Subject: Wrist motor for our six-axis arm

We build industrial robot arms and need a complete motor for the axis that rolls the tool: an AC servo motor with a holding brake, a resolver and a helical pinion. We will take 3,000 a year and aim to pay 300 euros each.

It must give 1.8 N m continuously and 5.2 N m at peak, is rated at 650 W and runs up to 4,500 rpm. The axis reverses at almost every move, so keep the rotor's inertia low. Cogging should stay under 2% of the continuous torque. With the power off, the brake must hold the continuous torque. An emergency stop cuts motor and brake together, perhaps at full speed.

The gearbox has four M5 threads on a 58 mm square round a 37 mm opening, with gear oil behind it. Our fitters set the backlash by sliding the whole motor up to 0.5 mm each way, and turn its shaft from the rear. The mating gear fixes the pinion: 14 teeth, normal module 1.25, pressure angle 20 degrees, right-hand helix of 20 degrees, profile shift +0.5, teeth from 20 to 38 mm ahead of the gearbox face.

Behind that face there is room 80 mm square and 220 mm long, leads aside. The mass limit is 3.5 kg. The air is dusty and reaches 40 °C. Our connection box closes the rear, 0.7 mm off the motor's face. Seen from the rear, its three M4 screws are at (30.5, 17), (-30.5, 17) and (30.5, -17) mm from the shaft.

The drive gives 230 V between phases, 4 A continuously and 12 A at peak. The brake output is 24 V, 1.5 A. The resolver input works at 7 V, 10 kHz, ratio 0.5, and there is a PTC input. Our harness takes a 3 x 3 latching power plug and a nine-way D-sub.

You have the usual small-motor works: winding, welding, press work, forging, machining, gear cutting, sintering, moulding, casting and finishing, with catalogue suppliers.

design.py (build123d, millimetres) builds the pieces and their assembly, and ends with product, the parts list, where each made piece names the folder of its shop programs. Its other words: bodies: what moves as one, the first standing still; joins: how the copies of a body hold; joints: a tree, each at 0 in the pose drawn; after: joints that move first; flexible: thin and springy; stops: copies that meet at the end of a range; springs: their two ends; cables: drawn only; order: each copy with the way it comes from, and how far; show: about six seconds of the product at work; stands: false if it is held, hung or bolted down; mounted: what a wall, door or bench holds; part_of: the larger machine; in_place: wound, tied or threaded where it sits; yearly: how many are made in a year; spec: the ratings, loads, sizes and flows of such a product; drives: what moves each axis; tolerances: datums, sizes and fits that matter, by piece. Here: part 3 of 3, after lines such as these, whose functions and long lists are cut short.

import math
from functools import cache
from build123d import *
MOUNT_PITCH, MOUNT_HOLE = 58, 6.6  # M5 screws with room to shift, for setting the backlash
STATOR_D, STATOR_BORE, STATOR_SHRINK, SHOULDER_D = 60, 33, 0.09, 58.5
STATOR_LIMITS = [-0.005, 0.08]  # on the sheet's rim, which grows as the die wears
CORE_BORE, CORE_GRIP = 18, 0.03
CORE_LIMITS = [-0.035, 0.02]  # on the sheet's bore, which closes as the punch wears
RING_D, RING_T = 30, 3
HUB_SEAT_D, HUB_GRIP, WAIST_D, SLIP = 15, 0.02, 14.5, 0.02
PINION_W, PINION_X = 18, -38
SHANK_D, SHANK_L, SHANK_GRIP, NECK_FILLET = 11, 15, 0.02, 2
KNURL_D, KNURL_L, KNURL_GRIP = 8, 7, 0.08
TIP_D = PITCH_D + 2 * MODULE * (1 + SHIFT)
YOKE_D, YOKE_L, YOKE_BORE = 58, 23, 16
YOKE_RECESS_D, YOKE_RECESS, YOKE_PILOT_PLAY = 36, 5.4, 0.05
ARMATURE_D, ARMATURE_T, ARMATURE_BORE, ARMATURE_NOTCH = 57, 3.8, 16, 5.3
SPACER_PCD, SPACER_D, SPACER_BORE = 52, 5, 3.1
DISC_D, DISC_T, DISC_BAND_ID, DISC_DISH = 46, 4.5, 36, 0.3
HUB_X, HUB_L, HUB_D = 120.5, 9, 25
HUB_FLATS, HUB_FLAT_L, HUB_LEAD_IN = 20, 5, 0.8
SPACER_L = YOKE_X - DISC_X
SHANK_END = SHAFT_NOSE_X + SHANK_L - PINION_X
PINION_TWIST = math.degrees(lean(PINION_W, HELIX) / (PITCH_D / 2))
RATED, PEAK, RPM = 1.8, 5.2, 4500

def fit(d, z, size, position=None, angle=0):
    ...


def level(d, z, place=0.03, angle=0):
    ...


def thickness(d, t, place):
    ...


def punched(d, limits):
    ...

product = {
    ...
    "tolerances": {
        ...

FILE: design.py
        "Pinion": {"general": "ISO 2768-mK", "datums": [[KNURL_D / 2 + 0.5, 0, SHANK_END], [(SHANK_D + SHANK_GRIP) / 2, 0, SHANK_END - SHANK_L / 2]], "features": [
            fit(SHANK_D + SHANK_GRIP, SHANK_END - SHANK_L / 2, "js5"), fit(TIP_D, PINION_W / 2, "h9", 0.02, PINION_TWIST / 2)]},
        # within these limits the stator stays tight in the hot housing, and the rotor core on its shaft
        "Stator lamination": punched(STATOR_D + STATOR_SHRINK, STATOR_LIMITS),
        "Rotor lamination": punched(CORE_BORE, CORE_LIMITS),
        "Balance ring": {"general": "ISO 2768-mK", "datums": [[RING_D / 2 - 2, 0, 0], [CORE_BORE / 2, 0, RING_T / 2]], "features": [fit(CORE_BORE, RING_T / 2, "JS6")]},
        "Brake hub": {"general": "ISO 2768-mK", "datums": [[0, HUB_D / 2 - 2, 0], [-HUB_SEAT_D / 2, 0, HUB_L / 2]], "features": [
            fit(HUB_SEAT_D, HUB_L / 2, "JS6", angle=180), level(HUB_FLATS - 2, HUB_L, 0.05, 180), *[level(HUB_FLATS, HUB_L - HUB_FLAT_L / 2, 0.02, a) for a in range(45, 360, 90)]]},
        "Brake yoke": {"general": "ISO 2768-mK", "datums": [[YOKE_D / 2 - 3, 0, YOKE_L], [YOKE_RECESS_D / 2, 0, YOKE_L - YOKE_RECESS / 2]], "features": [
            fit(YOKE_RECESS_D, YOKE_L - YOKE_RECESS / 2, "H8"), level(YOKE_D - 6, 0), level(YOKE_RECESS_D - 6, YOKE_L - YOKE_RECESS, 0.05)]},
        # the gap is the spacer less the armature and the disc: 0.11 to 0.19
        "Brake spacer": thickness(SPACER_D - 1, SPACER_L, 0.01),
        "Brake armature": thickness(DISC_D, ARMATURE_T, 0.01),
        "Brake disc": thickness(DISC_D - 4, DISC_T, 0.02),
    },
    "spec": {"grams": 3100,
             "volts": 230, "watts": 650, "rpm": RPM,
             "mates": [["Front shield-1", f"holes {MOUNT_PITCH}"]],
             "loads": [{"joint": "shaft", "newton_metres": PEAK}]},
}
